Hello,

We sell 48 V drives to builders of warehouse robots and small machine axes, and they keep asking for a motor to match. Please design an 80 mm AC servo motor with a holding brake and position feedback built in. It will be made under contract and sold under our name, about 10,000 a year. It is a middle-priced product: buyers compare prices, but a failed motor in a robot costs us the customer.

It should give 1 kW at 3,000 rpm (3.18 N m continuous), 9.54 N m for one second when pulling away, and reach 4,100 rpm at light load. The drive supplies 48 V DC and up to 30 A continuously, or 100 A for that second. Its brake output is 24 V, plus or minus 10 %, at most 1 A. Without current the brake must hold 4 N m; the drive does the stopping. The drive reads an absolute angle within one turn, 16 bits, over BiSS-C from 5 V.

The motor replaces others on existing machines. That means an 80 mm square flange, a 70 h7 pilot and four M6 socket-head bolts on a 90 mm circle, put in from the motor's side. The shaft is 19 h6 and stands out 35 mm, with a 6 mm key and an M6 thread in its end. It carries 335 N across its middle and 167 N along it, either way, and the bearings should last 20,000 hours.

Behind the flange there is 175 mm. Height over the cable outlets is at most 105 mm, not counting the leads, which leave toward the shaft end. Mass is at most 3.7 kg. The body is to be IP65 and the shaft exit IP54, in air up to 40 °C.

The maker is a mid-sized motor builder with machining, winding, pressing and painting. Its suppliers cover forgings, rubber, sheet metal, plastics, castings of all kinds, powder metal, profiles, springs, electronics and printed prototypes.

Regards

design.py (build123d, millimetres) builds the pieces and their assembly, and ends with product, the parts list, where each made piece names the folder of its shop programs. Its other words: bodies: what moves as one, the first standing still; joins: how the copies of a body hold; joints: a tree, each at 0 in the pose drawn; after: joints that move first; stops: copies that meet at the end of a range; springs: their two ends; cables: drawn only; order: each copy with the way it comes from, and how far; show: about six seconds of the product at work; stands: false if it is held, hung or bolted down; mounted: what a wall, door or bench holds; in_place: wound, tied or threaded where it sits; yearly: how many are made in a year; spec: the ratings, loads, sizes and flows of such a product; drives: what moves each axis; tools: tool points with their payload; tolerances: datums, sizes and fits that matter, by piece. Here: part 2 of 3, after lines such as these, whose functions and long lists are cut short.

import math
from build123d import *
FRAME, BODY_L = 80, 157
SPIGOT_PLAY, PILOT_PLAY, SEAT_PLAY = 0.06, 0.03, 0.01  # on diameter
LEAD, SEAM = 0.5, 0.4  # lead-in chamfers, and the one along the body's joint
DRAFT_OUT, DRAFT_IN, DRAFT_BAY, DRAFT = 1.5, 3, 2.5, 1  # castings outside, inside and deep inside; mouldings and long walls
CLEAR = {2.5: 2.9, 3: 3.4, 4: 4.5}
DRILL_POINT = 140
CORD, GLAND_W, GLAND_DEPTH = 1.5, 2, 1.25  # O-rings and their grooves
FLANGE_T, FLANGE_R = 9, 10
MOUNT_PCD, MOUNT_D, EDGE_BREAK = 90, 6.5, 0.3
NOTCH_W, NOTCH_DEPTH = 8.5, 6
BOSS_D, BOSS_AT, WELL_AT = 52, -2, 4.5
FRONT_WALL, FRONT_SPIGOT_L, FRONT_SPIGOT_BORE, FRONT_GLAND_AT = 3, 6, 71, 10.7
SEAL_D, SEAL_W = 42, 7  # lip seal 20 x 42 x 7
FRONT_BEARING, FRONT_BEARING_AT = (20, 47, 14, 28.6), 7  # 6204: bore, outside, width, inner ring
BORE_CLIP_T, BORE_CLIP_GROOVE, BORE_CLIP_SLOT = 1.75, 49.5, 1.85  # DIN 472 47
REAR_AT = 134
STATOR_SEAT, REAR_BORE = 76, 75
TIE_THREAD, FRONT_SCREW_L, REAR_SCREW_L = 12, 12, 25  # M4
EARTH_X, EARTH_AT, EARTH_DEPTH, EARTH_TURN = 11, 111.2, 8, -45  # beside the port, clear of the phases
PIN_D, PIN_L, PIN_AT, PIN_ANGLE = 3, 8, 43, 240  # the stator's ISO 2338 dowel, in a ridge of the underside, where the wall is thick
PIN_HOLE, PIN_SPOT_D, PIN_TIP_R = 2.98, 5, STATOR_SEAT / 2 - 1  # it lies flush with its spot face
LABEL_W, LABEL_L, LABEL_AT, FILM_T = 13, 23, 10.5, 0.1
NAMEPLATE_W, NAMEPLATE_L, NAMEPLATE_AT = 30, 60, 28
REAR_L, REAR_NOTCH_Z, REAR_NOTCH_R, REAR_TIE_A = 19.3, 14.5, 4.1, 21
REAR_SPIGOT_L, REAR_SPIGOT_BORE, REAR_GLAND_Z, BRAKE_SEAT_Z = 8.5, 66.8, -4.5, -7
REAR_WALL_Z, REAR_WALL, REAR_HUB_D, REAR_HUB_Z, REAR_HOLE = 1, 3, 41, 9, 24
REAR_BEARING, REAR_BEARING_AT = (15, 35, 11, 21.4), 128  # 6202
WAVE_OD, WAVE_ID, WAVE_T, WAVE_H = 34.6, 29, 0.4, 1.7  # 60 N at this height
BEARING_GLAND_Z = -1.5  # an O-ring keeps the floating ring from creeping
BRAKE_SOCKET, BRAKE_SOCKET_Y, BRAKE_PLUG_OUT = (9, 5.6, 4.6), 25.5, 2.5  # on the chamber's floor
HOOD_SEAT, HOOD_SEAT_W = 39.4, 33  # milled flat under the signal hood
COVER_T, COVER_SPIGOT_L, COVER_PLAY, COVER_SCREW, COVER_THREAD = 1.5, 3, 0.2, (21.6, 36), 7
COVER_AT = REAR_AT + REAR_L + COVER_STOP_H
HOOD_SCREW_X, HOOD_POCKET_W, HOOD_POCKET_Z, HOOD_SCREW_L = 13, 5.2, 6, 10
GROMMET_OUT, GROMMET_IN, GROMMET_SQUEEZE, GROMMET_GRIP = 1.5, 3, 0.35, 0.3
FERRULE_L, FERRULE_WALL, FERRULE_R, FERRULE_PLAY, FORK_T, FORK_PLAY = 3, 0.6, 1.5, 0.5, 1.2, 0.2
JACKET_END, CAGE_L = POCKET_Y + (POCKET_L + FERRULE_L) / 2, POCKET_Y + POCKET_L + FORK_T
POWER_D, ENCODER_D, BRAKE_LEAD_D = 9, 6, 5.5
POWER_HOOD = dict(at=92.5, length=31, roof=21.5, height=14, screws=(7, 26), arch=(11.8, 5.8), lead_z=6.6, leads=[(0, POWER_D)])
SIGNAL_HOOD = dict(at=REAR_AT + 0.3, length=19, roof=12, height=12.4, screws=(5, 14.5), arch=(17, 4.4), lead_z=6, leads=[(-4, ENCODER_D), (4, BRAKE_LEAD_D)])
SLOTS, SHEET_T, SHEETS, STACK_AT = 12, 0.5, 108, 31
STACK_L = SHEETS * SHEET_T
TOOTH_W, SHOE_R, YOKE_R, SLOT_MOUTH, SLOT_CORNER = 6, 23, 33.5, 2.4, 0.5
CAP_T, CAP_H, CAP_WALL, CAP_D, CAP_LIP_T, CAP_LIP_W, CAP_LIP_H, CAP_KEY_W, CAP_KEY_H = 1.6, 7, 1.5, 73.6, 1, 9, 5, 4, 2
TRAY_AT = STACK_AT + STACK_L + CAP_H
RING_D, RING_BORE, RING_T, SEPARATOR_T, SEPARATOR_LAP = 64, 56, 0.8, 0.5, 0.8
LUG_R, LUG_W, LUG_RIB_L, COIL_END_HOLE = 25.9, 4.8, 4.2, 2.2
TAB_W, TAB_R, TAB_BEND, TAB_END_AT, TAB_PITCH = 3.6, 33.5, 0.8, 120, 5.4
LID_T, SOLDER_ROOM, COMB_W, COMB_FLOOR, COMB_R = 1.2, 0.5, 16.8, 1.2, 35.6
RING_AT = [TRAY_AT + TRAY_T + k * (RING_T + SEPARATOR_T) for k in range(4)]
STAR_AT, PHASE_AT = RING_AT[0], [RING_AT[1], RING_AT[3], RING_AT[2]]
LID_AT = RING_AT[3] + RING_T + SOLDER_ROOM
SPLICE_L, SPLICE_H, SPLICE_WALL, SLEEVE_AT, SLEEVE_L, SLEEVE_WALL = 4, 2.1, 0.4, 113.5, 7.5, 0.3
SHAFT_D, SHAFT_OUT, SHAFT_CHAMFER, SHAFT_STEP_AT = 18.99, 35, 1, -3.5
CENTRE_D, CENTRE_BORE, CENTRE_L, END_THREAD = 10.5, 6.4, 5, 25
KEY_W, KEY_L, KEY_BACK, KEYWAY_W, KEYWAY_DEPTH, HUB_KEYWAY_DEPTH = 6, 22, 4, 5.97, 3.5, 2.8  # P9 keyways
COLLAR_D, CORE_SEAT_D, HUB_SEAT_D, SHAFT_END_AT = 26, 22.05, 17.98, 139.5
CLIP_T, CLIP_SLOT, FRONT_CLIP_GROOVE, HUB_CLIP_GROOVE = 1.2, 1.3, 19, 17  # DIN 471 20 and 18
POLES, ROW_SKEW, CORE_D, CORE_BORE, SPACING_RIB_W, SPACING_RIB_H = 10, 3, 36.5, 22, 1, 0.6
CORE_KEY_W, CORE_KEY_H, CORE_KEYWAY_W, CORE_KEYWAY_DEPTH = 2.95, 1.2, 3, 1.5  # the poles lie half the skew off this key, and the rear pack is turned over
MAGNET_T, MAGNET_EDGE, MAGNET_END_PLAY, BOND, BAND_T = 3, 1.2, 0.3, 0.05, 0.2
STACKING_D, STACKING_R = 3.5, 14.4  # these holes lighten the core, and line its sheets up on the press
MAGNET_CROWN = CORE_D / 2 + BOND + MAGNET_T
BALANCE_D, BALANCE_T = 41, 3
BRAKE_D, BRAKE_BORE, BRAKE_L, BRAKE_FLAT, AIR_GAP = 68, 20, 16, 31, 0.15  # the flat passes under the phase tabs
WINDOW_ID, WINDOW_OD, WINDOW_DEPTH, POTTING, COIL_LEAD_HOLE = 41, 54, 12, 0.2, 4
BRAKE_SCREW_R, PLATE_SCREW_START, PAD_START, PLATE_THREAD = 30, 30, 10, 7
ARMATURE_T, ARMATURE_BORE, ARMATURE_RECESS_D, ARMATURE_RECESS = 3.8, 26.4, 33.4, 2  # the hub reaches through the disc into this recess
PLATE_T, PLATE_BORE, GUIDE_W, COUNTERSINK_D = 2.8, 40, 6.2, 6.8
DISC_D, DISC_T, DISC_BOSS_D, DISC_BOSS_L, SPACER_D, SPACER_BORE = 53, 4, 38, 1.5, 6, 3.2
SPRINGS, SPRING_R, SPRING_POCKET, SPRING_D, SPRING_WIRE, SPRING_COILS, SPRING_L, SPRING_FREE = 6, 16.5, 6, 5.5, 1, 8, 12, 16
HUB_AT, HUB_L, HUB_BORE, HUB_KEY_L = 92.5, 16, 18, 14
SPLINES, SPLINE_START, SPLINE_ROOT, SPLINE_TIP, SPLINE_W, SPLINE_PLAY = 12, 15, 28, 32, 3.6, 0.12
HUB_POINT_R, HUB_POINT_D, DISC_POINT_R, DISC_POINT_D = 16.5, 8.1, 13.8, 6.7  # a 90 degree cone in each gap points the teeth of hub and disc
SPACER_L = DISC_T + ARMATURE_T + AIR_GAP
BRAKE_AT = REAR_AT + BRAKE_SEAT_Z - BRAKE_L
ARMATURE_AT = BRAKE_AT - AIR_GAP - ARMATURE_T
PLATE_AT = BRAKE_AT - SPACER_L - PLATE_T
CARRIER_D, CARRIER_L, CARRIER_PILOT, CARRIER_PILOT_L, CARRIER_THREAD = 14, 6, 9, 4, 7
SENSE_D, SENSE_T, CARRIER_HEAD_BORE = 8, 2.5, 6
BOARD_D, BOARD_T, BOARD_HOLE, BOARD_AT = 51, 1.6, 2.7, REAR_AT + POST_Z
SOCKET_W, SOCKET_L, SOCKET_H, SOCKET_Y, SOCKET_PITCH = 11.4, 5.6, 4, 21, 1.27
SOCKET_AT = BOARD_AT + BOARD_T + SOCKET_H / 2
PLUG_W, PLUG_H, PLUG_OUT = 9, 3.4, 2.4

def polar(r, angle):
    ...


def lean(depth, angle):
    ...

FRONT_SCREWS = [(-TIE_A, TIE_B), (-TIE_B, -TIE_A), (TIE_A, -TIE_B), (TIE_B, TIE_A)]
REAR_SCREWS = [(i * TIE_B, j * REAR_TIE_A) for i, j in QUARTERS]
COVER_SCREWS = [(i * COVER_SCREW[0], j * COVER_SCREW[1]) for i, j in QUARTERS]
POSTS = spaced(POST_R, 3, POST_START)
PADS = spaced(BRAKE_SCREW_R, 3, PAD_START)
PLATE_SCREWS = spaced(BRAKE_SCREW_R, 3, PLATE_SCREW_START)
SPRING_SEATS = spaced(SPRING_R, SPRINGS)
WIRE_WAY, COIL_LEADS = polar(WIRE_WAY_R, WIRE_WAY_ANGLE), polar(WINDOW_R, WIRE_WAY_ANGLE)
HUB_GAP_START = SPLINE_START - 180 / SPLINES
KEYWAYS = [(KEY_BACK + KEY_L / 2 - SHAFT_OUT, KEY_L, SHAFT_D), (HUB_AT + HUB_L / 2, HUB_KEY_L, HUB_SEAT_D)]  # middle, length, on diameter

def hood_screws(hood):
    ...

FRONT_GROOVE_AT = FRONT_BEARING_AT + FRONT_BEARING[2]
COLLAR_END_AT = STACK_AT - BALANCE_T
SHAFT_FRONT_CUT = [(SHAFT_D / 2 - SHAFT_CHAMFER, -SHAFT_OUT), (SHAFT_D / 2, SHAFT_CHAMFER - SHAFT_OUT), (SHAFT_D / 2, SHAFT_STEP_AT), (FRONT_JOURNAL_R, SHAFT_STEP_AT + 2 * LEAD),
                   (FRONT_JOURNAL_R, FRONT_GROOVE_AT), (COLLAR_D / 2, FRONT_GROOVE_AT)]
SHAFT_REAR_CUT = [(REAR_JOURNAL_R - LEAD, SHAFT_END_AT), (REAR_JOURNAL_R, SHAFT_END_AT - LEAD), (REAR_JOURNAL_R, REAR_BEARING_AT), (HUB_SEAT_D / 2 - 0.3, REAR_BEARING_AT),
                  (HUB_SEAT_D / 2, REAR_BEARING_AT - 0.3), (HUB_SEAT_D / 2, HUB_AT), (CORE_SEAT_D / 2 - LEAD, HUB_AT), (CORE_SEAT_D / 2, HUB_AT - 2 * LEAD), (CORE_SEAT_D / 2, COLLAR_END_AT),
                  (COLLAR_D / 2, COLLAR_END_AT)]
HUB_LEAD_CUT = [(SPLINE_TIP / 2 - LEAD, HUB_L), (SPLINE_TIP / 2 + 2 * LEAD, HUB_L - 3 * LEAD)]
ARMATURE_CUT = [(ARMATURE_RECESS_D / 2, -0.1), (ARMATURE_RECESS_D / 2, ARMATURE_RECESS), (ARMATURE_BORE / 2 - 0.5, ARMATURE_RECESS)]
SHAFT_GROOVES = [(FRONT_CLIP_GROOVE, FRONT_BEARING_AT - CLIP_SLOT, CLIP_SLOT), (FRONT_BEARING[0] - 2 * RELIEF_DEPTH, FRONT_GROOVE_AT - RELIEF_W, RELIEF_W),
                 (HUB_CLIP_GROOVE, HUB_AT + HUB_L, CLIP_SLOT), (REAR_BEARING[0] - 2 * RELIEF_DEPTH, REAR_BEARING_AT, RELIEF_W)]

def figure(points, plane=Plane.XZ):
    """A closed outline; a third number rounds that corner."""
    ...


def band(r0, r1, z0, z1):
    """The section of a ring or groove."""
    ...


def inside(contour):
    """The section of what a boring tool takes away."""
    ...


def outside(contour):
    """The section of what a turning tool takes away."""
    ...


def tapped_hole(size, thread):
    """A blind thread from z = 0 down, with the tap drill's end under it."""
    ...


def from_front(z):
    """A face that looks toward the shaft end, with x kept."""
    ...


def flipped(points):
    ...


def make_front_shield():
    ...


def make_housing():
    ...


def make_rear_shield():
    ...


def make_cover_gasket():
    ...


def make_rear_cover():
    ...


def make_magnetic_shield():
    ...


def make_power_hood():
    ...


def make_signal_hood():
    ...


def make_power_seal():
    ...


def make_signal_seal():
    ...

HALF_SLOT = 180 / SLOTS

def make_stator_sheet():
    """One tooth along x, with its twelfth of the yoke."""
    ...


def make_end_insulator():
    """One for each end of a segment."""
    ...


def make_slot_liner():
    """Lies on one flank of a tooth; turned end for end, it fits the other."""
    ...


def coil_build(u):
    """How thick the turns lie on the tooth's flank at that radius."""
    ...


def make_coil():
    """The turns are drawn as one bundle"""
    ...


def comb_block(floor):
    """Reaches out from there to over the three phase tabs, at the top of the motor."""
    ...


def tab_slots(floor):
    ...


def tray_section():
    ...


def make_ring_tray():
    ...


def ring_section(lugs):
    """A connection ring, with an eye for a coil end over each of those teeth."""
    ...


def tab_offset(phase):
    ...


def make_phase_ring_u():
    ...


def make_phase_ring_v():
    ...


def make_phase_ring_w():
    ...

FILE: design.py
def make_star_ring():
    with BuildPart() as ring:
        extrude(ring_section([k * 4 * HALF_SLOT for k in range(SLOTS // 2)]), RING_T)
    return ring.part


def washer(outer, bore, thick):
    with BuildPart() as ring:
        with BuildSketch():
            Circle(outer / 2)
            Circle(bore / 2, mode=Mode.SUBTRACT)
        extrude(amount=thick)
    return ring.part


def make_ring_separator():
    return washer(RING_D + 2 * SEPARATOR_LAP, RING_BORE - 2 * SEPARATOR_LAP, SEPARATOR_T)


def make_ring_lid():
    """Its comb carries the three tabs over the brake, with a rib between each two and toward the housing."""
    floor = TAB_R - BOND
    with BuildPart() as lid:
        with BuildSketch():
            add(tray_section())
            add(tab_slots(floor), mode=Mode.SUBTRACT)
        extrude(amount=LID_T)
        with BuildSketch(Plane.XY.offset(LID_T)):
            add(comb_block(floor - COMB_FLOOR))
            add(tab_slots(floor), mode=Mode.SUBTRACT)
        extrude(amount=SLEEVE_AT - LID_AT - LID_T, taper=DRAFT / 2)
        revolve(band(RING_BORE / 2, RING_D / 2, -SOLDER_ROOM, 0), Axis.Z)  # bears on the rings
    return lid.part


def splice_section(wall):
    """Round a tab, which lies on y = 0, and the strands that are pressed flat on it."""
    with BuildSketch() as section:
        with Locations((0, SPLICE_H / 2)):
            RectangleRounded(TAB_W + 2 * wall, SPLICE_H + 2 * wall, wall + 0.2)
    return section.sketch


def make_phase_splice():
    """As crimped, with the compacted strands drawn as part of it"""
    with BuildPart() as splice:
        with BuildSketch():
            add(splice_section(SPLICE_WALL))
            Rectangle(TAB_W, RING_T, align=(Align.CENTER, Align.MIN), mode=Mode.SUBTRACT)
        extrude(amount=SPLICE_L)
    return splice.part


def make_splice_cap():
    with BuildPart() as cap:
        extrude(splice_section(SPLICE_WALL + SLEEVE_WALL), SLEEVE_L)
        extrude(splice_section(SPLICE_WALL), SLEEVE_L - 2 * SLEEVE_WALL, mode=Mode.SUBTRACT)
    return cap.part


# ---------------------------------------------------------------- rotor


def make_shaft():
    with BuildPart() as shaft:
        revolve(figure([(0, -SHAFT_OUT), *SHAFT_FRONT_CUT, *SHAFT_REAR_CUT[::-1], (0, SHAFT_END_AT)]), Axis.Z)
        for root, start, width in SHAFT_GROOVES:
            revolve(band(root / 2, COLLAR_D, start, start + width), Axis.Z, mode=Mode.SUBTRACT)
        with Locations(from_front(-SHAFT_OUT)):
            add(tapped_hole(6, END_THREAD), mode=Mode.SUBTRACT)
        revolve(figure([(0, -SHAFT_OUT), (CENTRE_D / 2, -SHAFT_OUT), (0, lean(CENTRE_D / 2, 60) - SHAFT_OUT)]), Axis.Z, mode=Mode.SUBTRACT)
        revolve(inside([(CENTRE_BORE / 2, -SHAFT_OUT), (CENTRE_BORE / 2, CENTRE_L - SHAFT_OUT), (CENTRE_BORE / 4, CENTRE_L + lean(CENTRE_BORE / 4, 90 - DRILL_POINT / 2) - SHAFT_OUT)]),
                Axis.Z, mode=Mode.SUBTRACT)
        floor = SHAFT_END_AT - CARRIER_PILOT_L - LEAD  # the magnet carrier's socket
        revolve(inside([(CARRIER_PILOT / 2 + LEAD, SHAFT_END_AT), (CARRIER_PILOT / 2, SHAFT_END_AT - LEAD), (CARRIER_PILOT / 2, floor)]), Axis.Z, mode=Mode.SUBTRACT)
        with Locations((0, 0, floor)):
            add(tapped_hole(3, CARRIER_THREAD), mode=Mode.SUBTRACT)
        for middle, length, d in KEYWAYS:
            with BuildSketch(Plane.XZ.offset(d / 2 - KEYWAY_DEPTH)):
                with Locations((0, middle)):
                    SlotOverall(length, KEYWAY_W, rotation=90)
            extrude(amount=KEY_W, mode=Mode.SUBTRACT)
        with BuildSketch(Plane.XZ.offset(CORE_BORE / 2 - CORE_KEYWAY_DEPTH)):  # for the sheets' key
            SlotCenterPoint((0, (STACK_AT + HUB_AT) / 2), (0, HUB_AT), CORE_KEYWAY_W)
        extrude(amount=KEY_W, mode=Mode.SUBTRACT)
    return shaft.part


def make_rotor_sheet():
    with BuildPart() as sheet:
        with BuildSketch():
            Circle(CORE_D / 2)
            with PolarLocations(CORE_D / 2, POLES, 180 / POLES - ROW_SKEW / 2):
                RectangleRounded(2 * SPACING_RIB_H, SPACING_RIB_W, SHEET_T / 2)
            Circle(CORE_BORE / 2, mode=Mode.SUBTRACT)
            with Locations((0, -CORE_BORE / 2)):
                RectangleRounded(CORE_KEY_W, 2 * CORE_KEY_H, SHEET_T / 2)
            with PolarLocations(STACKING_R, POLES):
                Circle(STACKING_D / 2, mode=Mode.SUBTRACT)
        extrude(amount=SHEET_T)
    return sheet.part


def make_rotor_magnet():
    seat = CORE_D / 2 + BOND
    half = 180 / POLES - math.degrees((SPACING_RIB_W / 2 + BOND) / seat)
    with BuildPart() as magnet:
        with BuildSketch():
            with BuildLine():
                inner = ThreePointArc(polar(seat, -half), (seat, 0), polar(seat, half))
                crown = ThreePointArc(polar(seat + MAGNET_EDGE, -half), (MAGNET_CROWN, 0), polar(seat + MAGNET_EDGE, half))
                Line(inner @ 0, crown @ 0)
                Line(inner @ 1, crown @ 1)
            make_face()
        extrude(amount=STACK_L / 2 - 2 * MAGNET_END_PLAY)
    return magnet.part


def make_magnet_band():
    return washer(2 * (MAGNET_CROWN + BAND_T), 2 * MAGNET_CROWN, STACK_L)


def make_balance_ring():
    return washer(BALANCE_D, CORE_BORE, BALANCE_T)


# ---------------------------------------------------------------- brake


def brake_flat():
    return figure([(-BRAKE_D, BRAKE_FLAT), (BRAKE_D, BRAKE_FLAT), (BRAKE_D, BRAKE_D), (-BRAKE_D, BRAKE_D)], Plane.XY)


def make_brake_body():
    with BuildPart() as body:
        revolve(figure([(BRAKE_BORE / 2, 0), (BRAKE_D / 2, 0), (BRAKE_D / 2, BRAKE_L - LEAD), (BRAKE_D / 2 - LEAD, BRAKE_L), (BRAKE_BORE / 2, BRAKE_L)]), Axis.Z)
        revolve(band(WINDOW_ID / 2, WINDOW_OD / 2, 0, WINDOW_DEPTH), Axis.Z, mode=Mode.SUBTRACT)
        with BuildSketch():
            with Locations(*SPRING_SEATS):
                Circle(SPRING_POCKET / 2)
        extrude(amount=SPRING_L - AIR_GAP, mode=Mode.SUBTRACT)
        with Locations(*PADS):
            Hole(CLEAR[3] / 2)
        with Locations(COIL_LEADS):
            Hole(COIL_LEAD_HOLE / 2)
        extrude(brake_flat(), BRAKE_L, mode=Mode.SUBTRACT)
        with Locations(from_front(0)), Locations(*flipped(PLATE_SCREWS)):
            add(tapped_hole(3, PLATE_THREAD), mode=Mode.SUBTRACT)
    return body.part


def make_brake_coil():
    """730 turns of 0.265 mm, 34.5 ohm, wound on a former and potted; drawn as one ring"""
    return washer(WINDOW_OD - POTTING, WINDOW_ID + POTTING, WINDOW_DEPTH - 2 * LEAD)


def brake_plate_section(bore, *starts):
    """With three notches from each of those angles."""
    with BuildSketch() as plate:
        Circle(BRAKE_D / 2)
        add(brake_flat(), mode=Mode.SUBTRACT)
        for start in starts:
            with PolarLocations(BRAKE_SCREW_R + GUIDE_W / 2, 3, start):
                SlotCenterToCenter(GUIDE_W, GUIDE_W, mode=Mode.SUBTRACT)
        fillet([v for v in plate.vertices() if math.hypot(v.X, v.Y) > BRAKE_D / 2 - 0.01 and abs(v.Y) > 0.01], 2)
        Circle(bore / 2, mode=Mode.SUBTRACT)
    return plate.sketch


def make_armature():
    """Three notches ride on the spacers and carry its torque; three clear the mounting screws."""
    with BuildPart() as armature:
        extrude(brake_plate_section(ARMATURE_BORE, PLATE_SCREW_START, PAD_START), ARMATURE_T)
        revolve(inside(ARMATURE_CUT), Axis.Z, mode=Mode.SUBTRACT)
    return armature.part


def make_fixed_plate():
    with BuildPart() as plate:
        extrude(brake_plate_section(PLATE_BORE, PAD_START), PLATE_T)
        with Locations(from_front(0)), Locations(*flipped(PLATE_SCREWS)):
            CounterSinkHole(CLEAR[3] / 2, COUNTERSINK_D / 2, counter_sink_angle=90)
    return plate.part


def spline_section(play=0):
    with BuildSketch() as splines:
        Circle(SPLINE_ROOT / 2 + play)
        with PolarLocations(SPLINE_ROOT / 2, SPLINES, SPLINE_START):
            RectangleRounded(SPLINE_TIP - SPLINE_ROOT + 2 * play, SPLINE_W + 2 * play, 0.6 + play)
        fillet([v for v in splines.vertices() if math.hypot(v.X, v.Y) < SPLINE_ROOT / 2 + play + 0.01 and abs(v.Y) > 0.01], 0.6 - play)
    return splines.sketch


def point_cone(d):
    """A 90 degree countersink, from z = 0 down."""
    with BuildPart() as cone:
        revolve(figure([(0, 0.1), (d / 2 + 0.1, 0.1), (0, -d / 2)]), Axis.Z)
    return cone.part


def friction_disc(stock=0):
    """stock lies on the two friction faces."""
    with BuildPart() as disc:
        revolve(band(0, DISC_D / 2, -stock, DISC_T + stock), Axis.Z)
        revolve(figure([(0, 0), (0, -DISC_BOSS_L), (DISC_BOSS_D / 2 - LEAD, -DISC_BOSS_L), (DISC_BOSS_D / 2, -LEAD), (DISC_BOSS_D / 2, 0)]), Axis.Z)
        extrude(spline_section(SPLINE_PLAY), 2 * DISC_T, both=True, mode=Mode.SUBTRACT)
        with Locations(from_front(-DISC_BOSS_L)), PolarLocations(DISC_POINT_R, SPLINES, -SPLINE_START):
            add(point_cone(DISC_POINT_D), mode=Mode.SUBTRACT)
    return disc.part


def make_friction_disc():
    return friction_disc()


def hub_bore_section(bore=HUB_BORE):
    with BuildSketch() as hole:
        Circle(bore / 2)
        Rectangle(KEY_W + 0.02, HUB_BORE / 2 + HUB_KEYWAY_DEPTH, align=(Align.CENTER, Align.MAX))
    return hole.sketch


def make_brake_hub():
    with BuildPart() as hub:
        extrude(spline_section(), HUB_L)
        extrude(hub_bore_section(), HUB_L, mode=Mode.SUBTRACT)
        revolve(outside(HUB_LEAD_CUT), Axis.Z, mode=Mode.SUBTRACT)
        with Locations((0, 0, HUB_L)), PolarLocations(HUB_POINT_R, SPLINES, HUB_GAP_START):
            add(point_cone(HUB_POINT_D), mode=Mode.SUBTRACT)
    return hub.part


def make_brake_spacer():
    return washer(SPACER_D, SPACER_BORE, SPACER_L)


def make_brake_spring():
    return washer(SPRING_D, SPRING_D - 2 * SPRING_WIRE, SPRING_L)


# ---------------------------------------------------------------- encoder

CARRIER_SCREW_Z = CARRIER_L - SENSE_T - 3.5
CARRIER_PILOT_R = (CARRIER_PILOT - PILOT_PLAY) / 2
CARRIER_CUT = [(CARRIER_PILOT_R - 0.3, -CARRIER_PILOT_L), (CARRIER_PILOT_R, 0.3 - CARRIER_PILOT_L), (CARRIER_PILOT_R, 0), (CARRIER_D / 2, 0)]
CARRIER_BORE_CUT = [(SENSE_D / 2 + BOND + 0.3, CARRIER_L), (SENSE_D / 2 + BOND, CARRIER_L - 0.3), (SENSE_D / 2 + BOND, CARRIER_L - SENSE_T), (CARRIER_HEAD_BORE / 2, CARRIER_L - SENSE_T),
                    (CARRIER_HEAD_BORE / 2, CARRIER_SCREW_Z)]


def make_magnet_carrier():
    with BuildPart() as carrier:
        revolve(figure([(CLEAR[3] / 2, -CARRIER_PILOT_L), *CARRIER_CUT, (CARRIER_D / 2, CARRIER_L), *CARRIER_BORE_CUT, (CLEAR[3] / 2, CARRIER_SCREW_Z)]), Axis.Z)
    return carrier.part


def make_encoder_magnet():
    with BuildPart() as magnet:
        Cylinder(SENSE_D / 2, SENSE_T, align=(Align.CENTER, Align.CENTER, Align.MIN))
    return magnet.part


def make_encoder_board():
    with BuildPart() as board:
        with BuildSketch():
            Circle(BOARD_D / 2)
            with Locations(*POSTS):
                Circle(BOARD_HOLE / 2, mode=Mode.SUBTRACT)
        extrude(amount=BOARD_T)
    return board.part


# ---------------------------------------------------------------- standard parts

CAP_HEADS = {2.5: (4.5, 2), 3: (5.5, 2.5), 4: (7, 3)}  # ISO 4762: head, key
BUTTON_D, BUTTON_H, SUNK_D, SUNK_H, SMALL_KEY = 5.7, 1.65, 6.72, 1.86, 2  # ISO 7380 and ISO 10642, M3
SEAL_STEP_D, SEAL_LIP_D, SEAL_OVER = 35.5, 24, 0.2
EYE_D, EYE_T, EYE_BARREL_D, EYE_BARREL_L, EYE_CRANK = 5.5, 0.8, 4.2, 6, 30
BUNDLE_D, STRAP_W, STRAP_T, STRAP_HEAD, TIE_YAW = 26, 4.8, 1.2, (7.5, 7.5, 5), 52
TAG_W, TAG_L = 13, 26


def screw(size, length, head, top, key):
    """head is the head's outline from the shank outward, top its height."""
    tip = 0.12 * size
    with BuildPart() as part:
        revolve(figure([(0, -length), (size / 2 - tip, -length), (size / 2, tip - length), *head, (0, top)]), Axis.Z)
        with BuildSketch(Plane.XY.offset(top)):
            RegularPolygon(key / 2, 6, major_radius=False)
        extrude(amount=-0.55 * key, mode=Mode.SUBTRACT)
    return part.part


def make_cap_screw(size, length):
    head, key = CAP_HEADS[size]
    return screw(size, length, [(size / 2, 0), (head / 2, 0), (head / 2, size, size / 10)], size, key)


def make_button_screw(length):
    return screw(3, length, [(1.5, 0), (BUTTON_D / 2, 0), (BUTTON_D / 2, 0.4), (1.8, BUTTON_H, 1.5)], BUTTON_H, SMALL_KEY)


def make_sunk_screw(length):
    return screw(3, length, [(1.5, -SUNK_H), (SUNK_D / 2, 0)], 0, SMALL_KEY)


def ball_track(bearing, play=0):
    bore, outer, width, _ = bearing
    with BuildSketch(Plane.XZ) as track:
        with Locations(((bore + outer) / 4, width / 2)):
            Circle(0.15 * (outer - bore) + play)
    return track.sketch


def make_inner_ring(bearing):
    bore, _, width, ring = bearing
    with BuildPart() as inner:
        revolve(figure([(bore / 2, 0, 0.6), (ring / 2, 0), (ring / 2, width), (bore / 2, width, 0.6)]), Axis.Z)
        revolve(ball_track(bearing, SEAT_PLAY), Axis.Z, mode=Mode.SUBTRACT)
    return inner.part


def make_outer_ring(bearing):
    """With its seals, and its balls drawn as one ring"""
    _, outer, width, ring = bearing
    race, seal = outer / 2 - (ring - bearing[0]) / 2, ring / 2 + 0.1
    with BuildPart() as part:
        revolve(figure([(seal, 0.3), (race, 0.3), (race, 0), (outer / 2, 0, 0.6), (outer / 2, width, 0.6), (race, width), (race, width - 0.3), (seal, width - 0.3)]), Axis.Z)
        revolve(ball_track(bearing), Axis.Z)
    return part.part


def make_shaft_seal():
    """The air side lies on z = 0."""
    shaft, rim, step, lip = FRONT_BEARING[0] / 2, (SEAL_D + SEAL_OVER) / 2, SEAL_STEP_D / 2, SEAL_LIP_D / 2
    with BuildPart() as seal:
        revolve(figure([(shaft, 0.3), (lip - 0.5, 1.2), (lip, 0.5), (step - 0.3, 0.5), (step, 0.1), (rim - 0.4, 0.1), (rim, 0.6), (rim, SEAL_W - 0.7), (rim - 0.6, SEAL_W), (rim - 2, SEAL_W),
                        (rim - 2, 2.2), (lip + 0.4, 2.2), (lip, 3.4), (lip + 1, 4.4, 0.6), (lip + 0.4, 6.2, 0.6), (shaft + 1.2, 6.2), (shaft, 5), (shaft + 1.3, 2.2), (shaft, 0.9)]), Axis.Z)
    return seal.part


def make_o_ring(bore):
    with BuildPart() as ring:
        Torus((bore + CORD) / 2, CORD / 2)
    return ring.part


def make_key(length):
    with BuildPart() as key:
        with BuildSketch():
            SlotOverall(length, KEY_W)
        extrude(amount=KEY_W)
        chamfer(key.faces().sort_by(Axis.Z)[0].edges() + key.faces().sort_by(Axis.Z)[-1].edges(), KEY_W / 20)
    return key.part


def make_stator_pin():
    with BuildPart() as pin:
        Cylinder(PIN_D / 2, PIN_L, align=(Align.CENTER, Align.CENTER, Align.MIN))
        chamfer(pin.edges().filter_by(GeomType.CIRCLE), EDGE_BREAK)
    return pin.part


def make_bore_circlip(lug=6.4, back=4.4, eye=2.5, gap=7.3):
    outer = BORE_CLIP_GROOVE / 2
    with BuildPart() as ring:
        with BuildSketch():
            Circle(outer)
            with Locations((0, -0.2 * back)):
                Circle(outer - 0.8 * back, mode=Mode.SUBTRACT)
            with Locations((0, -outer)):
                Rectangle(gap + 4 * eye, 2 * (lug + 0.5))
            Circle(outer, mode=Mode.INTERSECT)
            Rectangle(gap, 2 * outer, align=(Align.CENTER, Align.MAX), mode=Mode.SUBTRACT)
            with Locations(*[(side * (gap / 2 + eye), lug - eye + 0.5 - outer) for side in (-1, 1)]):
                Circle(eye / 2, mode=Mode.SUBTRACT)
        extrude(amount=BORE_CLIP_T)
    return ring.part


def make_shaft_circlip(groove, lug=3.9, back=2.5, eye=2, gap=3.5):
    inner, across = groove / 2, gap / 2 + eye
    with BuildPart() as ring:
        with BuildSketch():
            with Locations((0, 0.2 * back)):
                Circle(inner + 0.8 * back)
            with Locations((0, -0.6 * inner)):
                Rectangle(gap + 4 * eye, inner, align=(Align.CENTER, Align.MAX))
            Circle(inner + lug, mode=Mode.INTERSECT)
            Circle(inner, mode=Mode.SUBTRACT)
            Rectangle(gap, 2 * inner, align=(Align.CENTER, Align.MAX), mode=Mode.SUBTRACT)
            with Locations(*[(side * across, -math.sqrt((inner + lug - eye) ** 2 - across**2)) for side in (-1, 1)]):
                Circle(eye / 2, mode=Mode.SUBTRACT)
        extrude(amount=CLIP_T)
    return ring.part


def make_wave_washer():
    wave = (WAVE_H - WAVE_T) / 2
    rims = [Edge.make_spline([(*polar(d / 2, a), wave + polar(wave, 3 * a)[0]) for a in range(0, 360, 10)], periodic=True) for d in (WAVE_ID, WAVE_OD)]
    with BuildPart() as spring:
        extrude(Face.make_surface_from_curves(*rims), amount=WAVE_T, dir=(0, 0, 1))
    return spring.part


def make_earth_lug():
    """The barrel is cranked up toward the cable, along -y."""
    crank = Plane((0, -EYE_D / 2 - 1, EYE_BARREL_D / 2), x_dir=(1, 0, 0), z_dir=(0, *polar(1, 180 - EYE_CRANK)))
    with BuildPart() as lug:
        with BuildSketch():
            with Locations((0, -0.5)):
                SlotOverall(EYE_D + 1, EYE_D, rotation=90)
            with Locations((0, -EYE_D / 2 - 1)):
                Rectangle(EYE_BARREL_D - 1, EYE_BARREL_D)
            Circle(SPACER_BORE / 2, mode=Mode.SUBTRACT)
        extrude(amount=EYE_T)
        with BuildSketch(crank):
            Circle(EYE_BARREL_D / 2)
            Circle(EYE_BARREL_D / 2 - EYE_T, mode=Mode.SUBTRACT)
        extrude(amount=EYE_BARREL_L)
    return lug.part


def make_encoder_plug():
    """What stands out of the board's socket; the latched part inside it is left out"""
    with BuildPart() as plug:
        Box(PLUG_W, PLUG_OUT, PLUG_H, align=(Align.CENTER, Align.MIN, Align.CENTER))
    return plug.part

def make_brake_socket():
    with BuildPart() as socket:
        Box(*BRAKE_SOCKET, align=(Align.CENTER, Align.CENTER, Align.MIN))
        chamfer(socket.edges().filter_by(Axis.X).group_by(Axis.Z)[-1], 1)
    return socket.part


def make_brake_plug():
    """What stands out of the socket, along -x; the latched part inside it is left out"""
    _, width, height = BRAKE_SOCKET
    with BuildPart() as plug:
        Box(BRAKE_PLUG_OUT, width - 1, height - 1, align=(Align.MAX, Align.CENTER, Align.CENTER))
    return plug.part


def make_ferrule(d):
    """As crimped, from the jacket's end along -y"""
    with BuildPart() as ferrule:
        with BuildSketch(Plane.XZ) as section:
            RegularPolygon(d / 2 + FERRULE_WALL, 6, major_radius=False, rotation=30)
            fillet(section.vertices(), FERRULE_R)
            Circle((d - GROMMET_GRIP) / 2, mode=Mode.SUBTRACT)
        extrude(amount=FERRULE_L)
    return ferrule.part


def make_film(width, length):
    with BuildPart() as film:
        with BuildSketch():
            RectangleRounded(width, length, 1)
        extrude(amount=FILM_T)
    return film.part


def make_cable_tie():
    with BuildPart() as tie:
        with BuildSketch():
            Circle(BUNDLE_D / 2 + STRAP_T)
            Circle(BUNDLE_D / 2, mode=Mode.SUBTRACT)
        extrude(amount=STRAP_W / 2, both=True)
        with Locations((0, -(BUNDLE_D + STRAP_HEAD[2]) / 2 - 0.1, 0)):
            Box(STRAP_HEAD[0], STRAP_HEAD[2], STRAP_HEAD[1])
    return tie.part


def make_cable_tag():
    """Wrapped round the lead along z; the flag stands along y."""
    with BuildPart() as tag:
        with BuildSketch():
            Circle(ENCODER_D / 2 + 2 * FILM_T)
            Rectangle(3 * FILM_T, TAG_L, align=(Align.CENTER, Align.MIN))
            Circle(ENCODER_D / 2, mode=Mode.SUBTRACT)
        extrude(amount=TAG_W / 2, both=True)
    return tag.part


# ---------------------------------------------------------------- assembly

AXIS_Z = FRAME / 2
MOTOR = Location(Plane((0, 0, AXIS_Z), x_dir=(-1, 0, 0), z_dir=(0, 1, 0)))
FORWARD = Rot(0, 180, 0)


def at(z, x=0, y=0, turn=0):
    """A place in the motor's own axes."""
    return MOTOR * Pos(x, y, z) * Rot(0, 0, turn)


def key_place(middle, _, d):
    return Pos(0, middle, AXIS_Z - d / 2 + KEYWAY_DEPTH) * Rot(0, 180, 90)


def jacket_end(place, hood, k=0):
    return place * Pos(hood["leads"][k][0], JACKET_END, hood["lead_z"])


POWER_PLACE, SIGNAL_PLACE = Pos(0, POWER_HOOD["at"], FRAME), Pos(0, SIGNAL_HOOD["at"], AXIS_Z + HOOD_SEAT)
EARTH_PLACE = Pos(EARTH_X, EARTH_AT, FRAME) * Rot(0, 0, EARTH_TURN)
TEETH = [k * 2 * HALF_SLOT for k in range(SLOTS)]
MAGNET_PLACES = [(STACK_AT + row * STACK_L / 2 + MAGNET_END_PLAY, (row - 0.5) * ROW_SKEW + k * 360 / POLES) for row in (0, 1) for k in range(POLES)]
BRAKE_SOCKET_AT = REAR_AT + REAR_WALL_Z + REAR_WALL
BRAKE_PLUG = (-BRAKE_SOCKET[0] / 2, BRAKE_SOCKET_Y, BRAKE_SOCKET_AT + BRAKE_SOCKET[2] / 2)
BUNDLE = Location(Plane((62, 100, 103), x_dir=(*polar(1, TIE_YAW + 90), 0), z_dir=(*polar(1, TIE_YAW), 0)))  # the cable tie
TAG_FROM, TAG_TO, TAG_LEAN = Vector(124, 123, 109), Vector(137, 120, 107), 5
TAG = Location(Plane((TAG_FROM + TAG_TO) / 2, x_dir=Vector(0, 0, 1).cross(TAG_TO - TAG_FROM), z_dir=TAG_TO - TAG_FROM)) * Rot(0, 0, -TAG_LEAN)

if __name__ == "__main__":
    stator_sheet, rotor_sheet, insulator, liner, coil = make_stator_sheet(), make_rotor_sheet(), make_end_insulator(), make_slot_liner(), make_coil()
    separator, magnet, balance_ring, spacer, spring = make_ring_separator(), make_rotor_magnet(), make_balance_ring(), make_brake_spacer(), make_brake_spring()
    splice, splice_cap = make_phase_splice(), make_splice_cap()
    front_screw, rear_screw, hood_screw = make_cap_screw(4, FRONT_SCREW_L), make_cap_screw(4, REAR_SCREW_L), make_cap_screw(2.5, HOOD_SCREW_L)
    brake_screw, plate_screw, board_screw, cover_screw = make_cap_screw(3, 20), make_sunk_screw(16), make_cap_screw(2.5, 6), make_button_screw(8)
    assembly = Compound(children=[
        at(FLANGE_T) * make_housing(),  # Housing-1
        at(0) * make_front_shield(),  # Front shield-1
        at(REAR_AT) * make_rear_shield(),  # Rear shield-1
        at(REAR_AT + REAR_L) * make_cover_gasket(),  # Cover gasket-1
        at(COVER_AT) * make_rear_cover(),  # Rear cover-1
        at(BODY_L - COVER_T) * make_magnetic_shield(),  # Magnetic shield-1
        POWER_PLACE * make_power_hood(),  # Power hood-1
        POWER_PLACE * make_power_seal(),  # Power seal-1
        SIGNAL_PLACE * make_signal_hood(),  # Signal hood-1
        SIGNAL_PLACE * make_signal_seal(),  # Signal seal-1
        jacket_end(POWER_PLACE, POWER_HOOD) * make_ferrule(POWER_D),  # Power ferrule-1
        jacket_end(SIGNAL_PLACE, SIGNAL_HOOD) * make_ferrule(ENCODER_D),  # Encoder ferrule-1
        jacket_end(SIGNAL_PLACE, SIGNAL_HOOD, 1) * make_ferrule(BRAKE_LEAD_D),  # Brake ferrule-1
        at(PIN_AT, *polar(PIN_TIP_R, PIN_ANGLE), PIN_ANGLE) * Rot(0, 90, 0) * make_stator_pin(),  # Stator pin-1
        *[at(STACK_AT + k * SHEET_T, turn=a) * stator_sheet for a in TEETH for k in range(SHEETS)],  # Stator sheet
        *[at(z, turn=a) * Rot(over, 0, 0) * insulator for z, over in ((STACK_AT, 180), (STACK_AT + STACK_L, 0)) for a in TEETH],  # End insulator
        *[at(STACK_AT + STACK_L / 2, turn=a) * Rot(over, 0, 0) * liner for over in (0, 180) for a in TEETH],  # Slot liner
        *[at(STACK_AT + STACK_L / 2, turn=a) * coil for a in TEETH],  # Stator coil
        at(TRAY_AT) * make_ring_tray(),  # Ring tray-1
        at(STAR_AT) * make_star_ring(),  # Star ring-1
        at(PHASE_AT[0], turn=90) * make_phase_ring_u(),  # Phase ring U-1
        at(PHASE_AT[1], turn=90) * make_phase_ring_v(),  # Phase ring V-1
        at(PHASE_AT[2], turn=90) * make_phase_ring_w(),  # Phase ring W-1
        *[at(z + RING_T) * separator for z in RING_AT[:3]],  # Ring separator
        at(LID_AT) * make_ring_lid(),  # Ring lid-1
        *[at(TAB_END_AT - SPLICE_L, -tab_offset(k), TAB_R) * splice for k in range(3)],  # Phase splice
        *[at(SLEEVE_AT, -tab_offset(k), TAB_R) * splice_cap for k in range(3)],  # Splice cap
        at(0) * make_shaft(),  # Shaft-1
        *[at(STACK_AT + (k + 0.5) * SHEET_T) * Rot(0, 180 * (2 * k // SHEETS), 0) * Pos(0, 0, -SHEET_T / 2) * rotor_sheet for k in range(SHEETS)],  # Rotor sheet
        *[at(z, turn=a) * magnet for z, a in MAGNET_PLACES],  # Rotor magnet
        at(STACK_AT) * make_magnet_band(),  # Magnet band-1
        *[at(z) * balance_ring for z in (COLLAR_END_AT, STACK_AT + STACK_L)],  # Balance ring
        key_place(*KEYWAYS[0]) * make_key(KEY_L),  # Output key-1
        key_place(*KEYWAYS[1]) * make_key(HUB_KEY_L),  # Hub key-1
        at(BOSS_AT) * make_shaft_seal(),  # Shaft seal-1
        at(FRONT_BEARING_AT) * make_inner_ring(FRONT_BEARING),  # Front bearing inner-1
        at(FRONT_BEARING_AT) * make_outer_ring(FRONT_BEARING),  # Front bearing outer-1
        at(FRONT_GROOVE_AT) * make_bore_circlip(),  # Bore circlip-1
        at(FRONT_BEARING_AT - CLIP_T) * make_shaft_circlip(FRONT_CLIP_GROOVE),  # Bearing circlip-1
        at(REAR_BEARING_AT) * make_inner_ring(REAR_BEARING),  # Rear bearing inner-1
        at(REAR_BEARING_AT) * make_outer_ring(REAR_BEARING),  # Rear bearing outer-1
        at(REAR_BEARING_AT + REAR_BEARING[2]) * make_wave_washer(),  # Wave washer-1
        at(REAR_AT + BEARING_GLAND_Z + GLAND_W / 2) * make_o_ring(REAR_BEARING[1] + 2 * (GLAND_DEPTH - CORD)),  # Bearing O-ring-1
        at(BRAKE_AT) * make_brake_body(),  # Brake body-1
        at(BRAKE_AT + 2 * LEAD) * make_brake_coil(),  # Brake coil-1
        *[at(BRAKE_AT - AIR_GAP, *p) * spring for p in SPRING_SEATS],  # Brake spring
        *[at(BRAKE_AT - SPACER_L, *p) * spacer for p in PLATE_SCREWS],  # Brake spacer
        at(ARMATURE_AT) * make_armature(),  # Armature-1
        at(ARMATURE_AT - DISC_T) * make_friction_disc(),  # Friction disc-1
        at(PLATE_AT) * make_fixed_plate(),  # Fixed plate-1
        at(HUB_AT) * make_brake_hub(),  # Brake hub-1
        at(HUB_AT + HUB_L) * make_shaft_circlip(HUB_CLIP_GROOVE),  # Hub circlip-1
        at(BRAKE_SOCKET_AT, 0, BRAKE_SOCKET_Y) * make_brake_socket(),  # Brake socket-1
        MOTOR * Pos(BRAKE_PLUG) * make_brake_plug(),  # Brake plug-1
        at(SHAFT_END_AT) * make_magnet_carrier(),  # Magnet carrier-1
        at(SHAFT_END_AT + CARRIER_L - SENSE_T) * make_encoder_magnet(),  # Encoder magnet-1
        at(BOARD_AT) * make_encoder_board(),  # Encoder board-1
        at(SOCKET_AT, 0, SOCKET_Y) * make_encoder_plug(),  # Encoder plug-1
        at(FRONT_GLAND_AT + GLAND_W / 2) * make_o_ring(STATOR_SEAT - 2 * GLAND_DEPTH),  # Front O-ring-1
        at(REAR_AT + REAR_GLAND_Z + GLAND_W / 2) * make_o_ring(REAR_BORE - 2 * GLAND_DEPTH),  # Rear O-ring-1
        *[at(NOTCH_DEPTH, *p) * FORWARD * front_screw for p in FRONT_SCREWS],  # Front screw
        *[at(REAR_AT + REAR_NOTCH_Z, *p) * rear_screw for p in REAR_SCREWS],  # Rear screw
        *[at(COVER_AT + COVER_T, *p) * cover_screw for p in COVER_SCREWS],  # Cover screw
        *[place * Pos(*p, HOOD_POCKET_Z) * hood_screw for place, hood in ((POWER_PLACE, POWER_HOOD), (SIGNAL_PLACE, SIGNAL_HOOD)) for p in hood_screws(hood)],  # Hood screw
        *[at(BRAKE_AT, *p) * FORWARD * brake_screw for p in PADS],  # Brake screw
        *[at(PLATE_AT + (COUNTERSINK_D - SUNK_D) / 2, *p) * FORWARD * plate_screw for p in PLATE_SCREWS],  # Plate screw
        *[at(BOARD_AT + BOARD_T, *p) * board_screw for p in POSTS],  # Board screw
        at(SHAFT_END_AT + CARRIER_SCREW_Z) * make_cap_screw(3, 10),  # Carrier screw-1
        EARTH_PLACE * make_earth_lug(),  # Earth lug-1
        EARTH_PLACE * Pos(0, 0, EYE_T) * make_cap_screw(3, 5),  # Earth screw-1
        Pos(0, LABEL_AT + LABEL_L / 2, FRAME) * make_film(LABEL_W, LABEL_L),  # Warning label-1
        Pos(-FRAME / 2, NAMEPLATE_AT + NAMEPLATE_L / 2, AXIS_Z) * Rot(0, -90, 0) * make_film(NAMEPLATE_W, NAMEPLATE_L),  # Nameplate-1
        BUNDLE * make_cable_tie(),  # Cable tie-1
        TAG * make_cable_tag(),  # Cable tag-1
    ])


def made(name, material, finish, **more):
    return {name: {"folder": name.lower().replace(" ", "_"), "material": material, "finish": finish, **more}}


def bought(name, sold_as, finish, **more):
    return {name: {"bought": sold_as, "finish": finish, **more}}


def held_length(x, length, plus_minus):
    """A length along z between two faces, which both pass through that x."""
    return {"general": "ISO 2768-mK", "datums": [[x, 0, 0]], "features": [{"at": [x, 0, length], "place": plus_minus}]}


def copies(name, count, first=1):
    return [f"{name}-{k}" for k in range(first, first + count)]


BLACK, NYLON, SHEET = "#17181a paint", "PA6-GF30 V0", "electrical steel M400-50A"
HOT_MOULDING, HOT_FILM = "PPS-GF40", "PPSU"  # class F, 155 C
PIECES = {
    **made("Housing", "aluminium 6063-T6", BLACK),
    **made("Front shield", "aluminium A380", "aluminium", inside=BLACK),  # black all over but for the turned flange face and pilot
    **made("Rear shield", "aluminium A380", BLACK),
    **made("Cover gasket", "foam", "black rubber"),  # closed-cell silicone
    **made("Rear cover", NYLON, "black plastic"),
    **made("Magnetic shield", "steel DC01", "zinc steel"),
    **made("Power hood", NYLON, "black plastic"),
    **made("Signal hood", NYLON, "black plastic"),
    **made("Power seal", "rubber FKM", "black rubber"),
    **made("Signal seal", "rubber FKM", "black rubber"),
    **made("Stator sheet", SHEET, "grey steel"),
    **made("End insulator", HOT_MOULDING, "black plastic"),
    **made("Slot liner", HOT_FILM, "white plastic"),
    **made("Ring tray", HOT_MOULDING, "black plastic"),
    **made("Phase ring U", "copper", "copper"),
    **made("Phase ring V", "copper", "copper"),
    **made("Phase ring W", "copper", "copper"),
    **made("Star ring", "copper", "copper"),
    **made("Ring separator", HOT_FILM, "white plastic"),
    **made("Ring lid", HOT_MOULDING, "black plastic"),
    **made("Shaft", "steel C45", "bright steel"),
    **made("Rotor sheet", SHEET, "grey steel"),
    **made("Balance ring", "aluminium 5052-H32", "aluminium"),
    **made("Brake body", "mild steel S235", "zinc steel"),
    **made("Brake spring", "spring steel", "bright steel"),
    **made("Brake spacer", "free-cutting steel 11SMnPb30", "zinc steel"),
    **made("Armature", "mild steel S235", "nickel"),
    **made("Fixed plate", "mild steel S235", "nickel"),
    **made("Friction disc", "bakelite", "#5a4632 plastic"),
    **made("Brake hub", "sintered steel", "grey steel"),
    **made("Magnet carrier", "aluminium 6061-T6", "aluminium"),
    **made("Encoder board", "FR4", "green"),
    **bought("Stator coil", "enamelled copper winding wire 1.0 mm, class F, two in hand, 15 turns, 48 V 13 A", "copper", material="copper", grams=29),
    **bought("Brake coil", "enamelled copper winding wire 0.265 mm, class F, 730 turns, potted, 24 V 16.7 W", "copper", material="copper", grams=58),
    **bought("Rotor magnet", "neodymium arc magnet N45SH 11 x 3 x 26.4", "nickel", material="neodymium", grams=5.3),
    **bought("Encoder magnet", "neodymium disc magnet N35SH 8 x 2.5, magnetised across, 150 C", "nickel", material="neodymium", grams=0.9),
    **bought("Magnet band", "resin-impregnated glass-fibre banding tape 0.2 mm", "#d8cf9a plastic", material="glass fibre", grams=2.8),
    **bought("Output key", "parallel key DIN6885 A 6 x 6 x 22, steel C45", "bright steel", material="steel C45", grams=5.8),
    **bought("Hub key", "parallel key DIN6885 A 6 x 6 x 14, steel C45", "bright steel", material="steel C45", grams=3.6),
    **bought("Stator pin", "ISO2338 3x8", "stainless steel"),
    **bought("Shaft seal", "rotary shaft seal 20 x 42 x 7, type AS, fkm", "black rubber", material="rubber FKM", grams=14),
    **bought("Front bearing inner", "BEARING 6204", "bright steel", grams=32),  # both bearings are the sealed 2RS kind, with the C3 clearance that their tight seats need
    **bought("Front bearing outer", "BEARING 6204", "bright steel", grams=74),
    **bought("Rear bearing inner", "BEARING 6202", "bright steel", grams=14),
    **bought("Rear bearing outer", "BEARING 6202", "bright steel", grams=31),
    **bought("Bore circlip", "bore circlip DIN 472 47 x 1.75, groove 49.5 x 1.85", "blackened spring steel", material="spring steel", grams=6.5),
    **bought("Bearing circlip", "shaft circlip DIN 471 20 x 1.2, groove 19 x 1.3", "blackened spring steel", material="spring steel", grams=1.3),
    **bought("Hub circlip", "shaft circlip DIN 471 18 x 1.2, groove 17 x 1.3", "blackened spring steel", material="spring steel", grams=1.1),
    **bought("Wave washer", "wave spring washer for bearing 6202, 34.6 x 29 x 0.4, 3 high when free, 60 N at 1.7", "bright steel", material="spring steel", grams=0.9, flexible=True),
    **bought("Front O-ring", "ORING 73.5x1.5", "black rubber", material="rubber FKM"),
    **bought("Rear O-ring", "ORING 72.5x1.5", "black rubber", material="rubber FKM"),
    **bought("Bearing O-ring", "ORING 34.5x1.5", "black rubber", material="rubber FKM"),
    **bought("Front screw", "ISO4762 M4x12", "blackened steel"),
    **bought("Rear screw", "ISO4762 M4x25", "blackened steel"),
    **bought("Cover screw", "ISO7380 M3x8", "blackened steel"),
    **bought("Hood screw", "ISO4762 M2.5x10", "blackened steel"),
    **bought("Brake screw", "ISO4762 M3x20", "blackened steel"),
    **bought("Plate screw", "ISO10642 M3x16", "blackened steel"),
    **bought("Board screw", "ISO4762 M2.5x6", "stainless steel"),
    **bought("Carrier screw", "ISO4762 M3x10", "stainless steel"),
    **bought("Earth screw", "ISO4762 M3x5", "zinc steel"),
    **bought("Encoder plug", "keyed and latched cable plug, 1.27 mm, six ways, 2 A, 125 C", "black plastic", material="pbt", grams=0.2),
    **bought("Brake socket", "keyed wire-to-wire connector, 2 mm, two ways, 3 A, 125 C: socket", "white plastic", material="pbt", grams=0.3),
    **bought("Brake plug", "keyed wire-to-wire connector, 2 mm, two ways, 3 A, 125 C: latched plug", "white plastic", material="pbt", grams=0.1),
    **bought("Phase splice", "bare parallel crimp splice terminal, 6 to 8 mm2 in all, 40 A", "tin", material="copper, tinned", grams=0.2),
    **bought("Splice cap", "adhesive-lined heat-shrink end cap 6/2, 135 C", "black rubber", material="polyolefin", grams=0.05, flexible=True),
    **bought("Power ferrule", "crimp ferrule for a 9 mm jacket, hexagon crimped", "tin", material="copper, tinned", grams=0.8),
    **bought("Encoder ferrule", "crimp ferrule for a 6 mm jacket, hexagon crimped", "tin", material="copper, tinned", grams=0.5),
    **bought("Brake ferrule", "crimp ferrule for a 5.5 mm jacket, hexagon crimped", "tin", material="copper, tinned", grams=0.45),
    **bought("Earth lug", "bare ring terminal 2.5 mm2, M3, narrow, cranked", "tin", material="copper, tinned", grams=0.8),
    **bought("Warning label", "self-adhesive polyester label 13 x 23", "#202020 plastic", material="PET", grams=0.04),
    **bought("Nameplate", "self-adhesive polyester label 30 x 60", "#202020 plastic", material="PET", grams=0.25),
    **bought("Cable tie", "cable tie 4.8 x 200, nylon, 220 N", "black plastic", material="pa66", grams=0.8, flexible=True),
    **bought("Cable tag", "self-adhesive polyester flag label 13 x 70", "white plastic", material="PET", grams=0.2, flexible=True),
}

STATOR_SHEETS, ROTOR_SHEETS, MAGNETS = copies("Stator sheet", SLOTS * SHEETS), copies("Rotor sheet", SHEETS), copies("Rotor magnet", 2 * POLES)
PACKS = [STATOR_SHEETS[k * SHEETS:(k + 1) * SHEETS] for k in range(SLOTS)]
COILS, LINERS, INSULATORS = copies("Stator coil", SLOTS), copies("Slot liner", 2 * SLOTS), copies("End insulator", 2 * SLOTS)
PHASE_RINGS, SPLICES, SPLICE_CAPS = [f"Phase ring {phase}-1" for phase in "UVW"], copies("Phase splice", 3), copies("Splice cap", 3)
RING_STACK = ["Ring tray-1", "Star ring-1", "Ring separator-1", "Phase ring U-1", "Ring separator-2", "Phase ring W-1", "Ring separator-3", "Phase ring V-1", "Ring lid-1"]
AHEAD, BEHIND, ABOVE, BELOW = [0, -1, 0], [0, 1, 0], [0, 0, 1], [0, 0, -1]


def world(x, y, z):
    """From the motor's axes to the product's."""
    return [-x, z, AXIS_Z + y]


def put(names, way=None, travel=20):
    step = {"put": [names] if isinstance(names, str) else names}
    return {**step, "from": way, "travel": travel} if way else step


def outward(angle):
    x, y = polar(1, angle)
    return [-x, 0, y]


def segment(k):
    """Stacked, insulated and wound by itself, with both flanks open."""
    return {"group": f"segment {k + 1}", "steps": [
        put(PACKS[k][0]), *[put(sheet, BEHIND, 5) for sheet in PACKS[k][1:]], put(INSULATORS[k], AHEAD), put(INSULATORS[SLOTS + k], BEHIND),
        put(LINERS[k], outward(TEETH[k] + 90)), put(LINERS[SLOTS + k], outward(TEETH[k] - 90)), {"put": [COILS[k]], "in_place": "wound"}]}


def wire(d, finish, *stops):
    """A stop is (point, direction), or a point that is passed on the way between its neighbours."""
    points = [Vector(*(s[0] if len(s) == 2 else s)) for s in stops]
    through = []
    for k, (stop, p) in enumerate(zip(stops, points)):
        before, after = p - points[max(k - 1, 0)], points[min(k + 1, len(points) - 1)] - p
        way = Vector(*stop[1]) if len(stop) == 2 else before * after.length**2 + after * before.length**2 if 0 < k < len(points) - 1 else before + after
        through.append(["frame", list(p), list(way.normalized())])
    return {"d": d, "finish": finish, "through": through}


def tied(x, y):
    """A lead's way through the cable tie."""
    return tuple((BUNDLE * Pos(x, y)).position), tuple(Plane(BUNDLE).z_dir)


def outlet(place, hood, k=0):
    """A lead's way through its ferrule and grommet, from where its jacket ends."""
    return [(tuple((jacket_end(place, hood, k) * Pos(0, -y)).position), AHEAD) for y in (0, JACKET_END + GROMMET_OUT)]


def core_start(place, hood, k, r, angle):
    x, z = polar(r, angle)
    return tuple((jacket_end(place, hood, k) * Pos(x, 0, z)).position), BEHIND


def earth_barrel():
    along, up = polar(EYE_BARREL_L - 2, EYE_CRANK)
    ends = [(EARTH_PLACE * Pos(0, -EYE_D / 2 - 1 - k * along, EYE_BARREL_D / 2 + k * up)).position for k in (1, 0)]
    return tuple(ends[0]), tuple(ends[1] - ends[0])


def brake_wires(side, colour):
    """From the lead to the plug, and from the socket through the shield's wall to the coil."""
    x, y, z = BRAKE_PLUG
    way, coil = [(p[0], p[1] + 0.8 * side) for p in (WIRE_WAY, COIL_LEADS)]
    return [wire(BRAKE_WIRE, f"{colour} plastic", core_start(SIGNAL_PLACE, SIGNAL_HOOD, 1, 0.8, 90 + 90 * side), (world(-5 + 0.8 * side, HOOD_SEAT, REAR_AT + 12.5), [0.3, 0, -1]),
                 (world(x - BRAKE_PLUG_OUT - 4.5 + side, y + 5, z + 3), [0.2, -0.6, -1]), (world(x - BRAKE_PLUG_OUT / 2, y + side, z), [-1, 0, 0])),
            wire(BRAKE_WIRE, f"{colour} plastic", (world(-x - 1, y + side, z), [-1, 0, 0]), (world(*way, BRAKE_SOCKET_AT - REAR_WALL / 2), AHEAD),
                 (world(*coil, BRAKE_AT + BRAKE_L), AHEAD), (world(*coil, BRAKE_AT + WINDOW_DEPTH), AHEAD))]


JACKET, CORE_WIRE, EARTH_WIRE, COIL_END, SIGNAL_WIRE, BRAKE_WIRE = "black rubber", 3.2, 2.4, 2, 1, 1.2
SLEEVE = [(81, 114, 106), (87, 119, 108), (97, 123, 111), (105, 124, 114)]
# Supply, all from the drive, which also holds the stop circuit and the brake's suppressor:
#   phases, 48 V DC link, 26.5 A (90 A for the 1 s of peak torque): power lead, 4 mm2 cores U yellow, V red, W black -> splices -> phase rings -> coils -> star ring
#   earth: the power lead's fourth core -> lug on the housing
#   brake output, 24 V, 0.7 A: brake lead, red and blue -> plug and socket -> brake coil; without current the brake holds
#   encoder input, 5 V, 0.1 A: encoder lead, red and black, clock pair brown and blue, data pair yellow and green -> plug -> encoder board
#   the board, all of 125 C parts, sends 16 bits a turn and a warning of overheating by BiSS-C, which also writes its zero and calibration
CABLES = [
    wire(POWER_D, JACKET, *outlet(POWER_PLACE, POWER_HOOD), (8, 72, 92), (24, 68, 99), (35, 72, 101), (42, 77, 101), tied(5, -7.5), (82, 122, 88), (96, 124, 72), (104, 113, 56), (107, 95, 50),
         (96, 71, 52), (80, 52, 68), (67, 52, 82), (59, 59, 93), (55, 75, 104), tied(1.5, 1.5), (85, 152, 95), (97, 178, 76), (107, 183, 58), (113, 176, 41), (111, 160, 24), (98, 147, 14),
         (84, 136, 14), (68, 117, 26), (53, 93, 46), (45, 85, 61), (45, 80, 80), (52, 80, 91), tied(-8.5, -2.5), *SLEEVE),
    wire(POWER_D + 3, JACKET, *SLEEVE[:3]),  # heat-shrink sleeve over the jacket's end
    wire(CORE_WIRE, "yellow plastic", (103, 121, 112), (108, 120, 114)),
    wire(CORE_WIRE, "red plastic", (103, 124, 111), (112, 124, 114), (122, 123, 117)),
    wire(CORE_WIRE, "black plastic", (103, 124, 115), (114, 125, 117)),
    wire(EARTH_WIRE, "green plastic", (103, 127, 112), (109, 127, 113)),
    wire(ENCODER_D, JACKET, *outlet(SIGNAL_PLACE, SIGNAL_HOOD), (-1, 120, 95), (5, 114, 98), (14, 104, 101), (29, 98, 103), (46, 99, 103), tied(9, 0), (88, 145, 89), (96, 145, 87),
         (107, 140, 81), (112, 112, 74), (107, 88, 72), (94, 66, 75), (74, 45, 86), (58, 45, 96), (49, 55, 104), (49, 65, 111), tied(-7, 8), (85, 128, 113), (101, 134, 109),
          (TAG_FROM, TAG_TO - TAG_FROM), (TAG_TO, TAG_TO - TAG_FROM), (151, 119, 104)),
    wire(ENCODER_D + 1.5, JACKET, (141, 119.5, 106), (151, 119, 104)),  # its end sleeve
    wire(BRAKE_LEAD_D, JACKET, *outlet(SIGNAL_PLACE, SIGNAL_HOOD, 1), (7, 121, 94), (16, 113, 104), (27, 102, 108), (43, 97, 110), tied(6.5, 7), (78, 149, 103), (98, 180, 85), (112, 181, 68),
         (122, 154, 54), (121, 136, 43), (112, 113, 35), (92, 86, 40), (79, 77, 51), (65, 68, 68), (52, 59, 86), (44, 62, 98), (42, 70, 106), (48, 84, 112), tied(0.5, 9), (76, 133, 110),
         (83, 166, 102), (78, 180, 90), (66, 183, 81), (52, 174, 74), (45, 161, 66), (44, 154, 54), (49, 154, 38), (60, 156, 29), (72, 160, 25), (86, 164, 24), (101, 172, 27), (113, 182, 36)),
    *[wire(CORE_WIRE, f"{colour} plastic", core_start(POWER_PLACE, POWER_HOOD, 0, 2.3, angle), (world(-tab_offset(k), TAB_R + RING_T + CORE_WIRE / 2, SLEEVE_AT), [0, 1, -0.4]))
      for k, (colour, angle) in enumerate((("yellow", 180), ("red", 90), ("black", 270)))],
    *[wire(COIL_END, "copper", world(-tab_offset(k), TAB_R + RING_T + CORE_WIRE / 2, SLEEVE_AT), (world(-tab_offset(k), TAB_R + (RING_T + SPLICE_H) / 2, TAB_END_AT - SPLICE_L), BEHIND))
      for k in range(3)],  # their stripped ends
    wire(EARTH_WIRE, "green plastic", core_start(POWER_PLACE, POWER_HOOD, 0, 2.3, 0), earth_barrel()),
    *[wire(COIL_END, "copper", world(*polar(LUG_R, a), STACK_AT + STACK_L + CAP_T + coil_build(LUG_R)), world(*polar(LUG_R, a), (PHASE_AT[k // 2 % 3] if k % 2 else STAR_AT) + RING_T))
      for k, a in enumerate(TEETH)],
    *[wire(COIL_END, "copper", *[world(*polar(YOKE_R - 2, a + HALF_SLOT + side * 2), STACK_AT + STACK_L + CAP_T) for side in (-1, 1)]) for a in TEETH[::2]],  # each two neighbours are wound from one wire
    *[wire(SIGNAL_WIRE, f"{colour} plastic", core_start(SIGNAL_PLACE, SIGNAL_HOOD, 0, 1.5, 180 + 60 * ((k + 1) // 2) * (-1) ** k), (((k - 2.5) * SOCKET_PITCH - 4, REAR_AT + 12.5, FRAME - 2), BELOW),
           (((k - 2.5) * SOCKET_PITCH, SOCKET_AT, AXIS_Z + BOARD_D / 2), BELOW), (((k - 2.5) * SOCKET_PITCH, SOCKET_AT, AXIS_Z + SOCKET_Y + PLUG_OUT / 2), BELOW))
      for k, colour in enumerate(("red", "black", "brown", "blue", "yellow", "green"))],
    *brake_wires(1, "red"), *brake_wires(-1, "blue"),
]

product = {
    "name": "AC servo motor, 80 mm, 1 kW, 48 V, with holding brake",
    "yearly": 10000,
    "pieces": PIECES,
    "bodies": {
        "frame": ["Housing-1"],
        "rotor": ["Shaft-1", *ROTOR_SHEETS, *MAGNETS, "Magnet band-1", *copies("Balance ring", 2), "Output key-1", "Hub key-1", "Front bearing inner-1", "Bearing circlip-1",
                  "Rear bearing inner-1", "Brake hub-1", "Hub circlip-1", "Friction disc-1", "Magnet carrier-1", "Carrier screw-1", "Encoder magnet-1"],  # the disc also floats on its splines
        "armature": ["Armature-1"],
    },
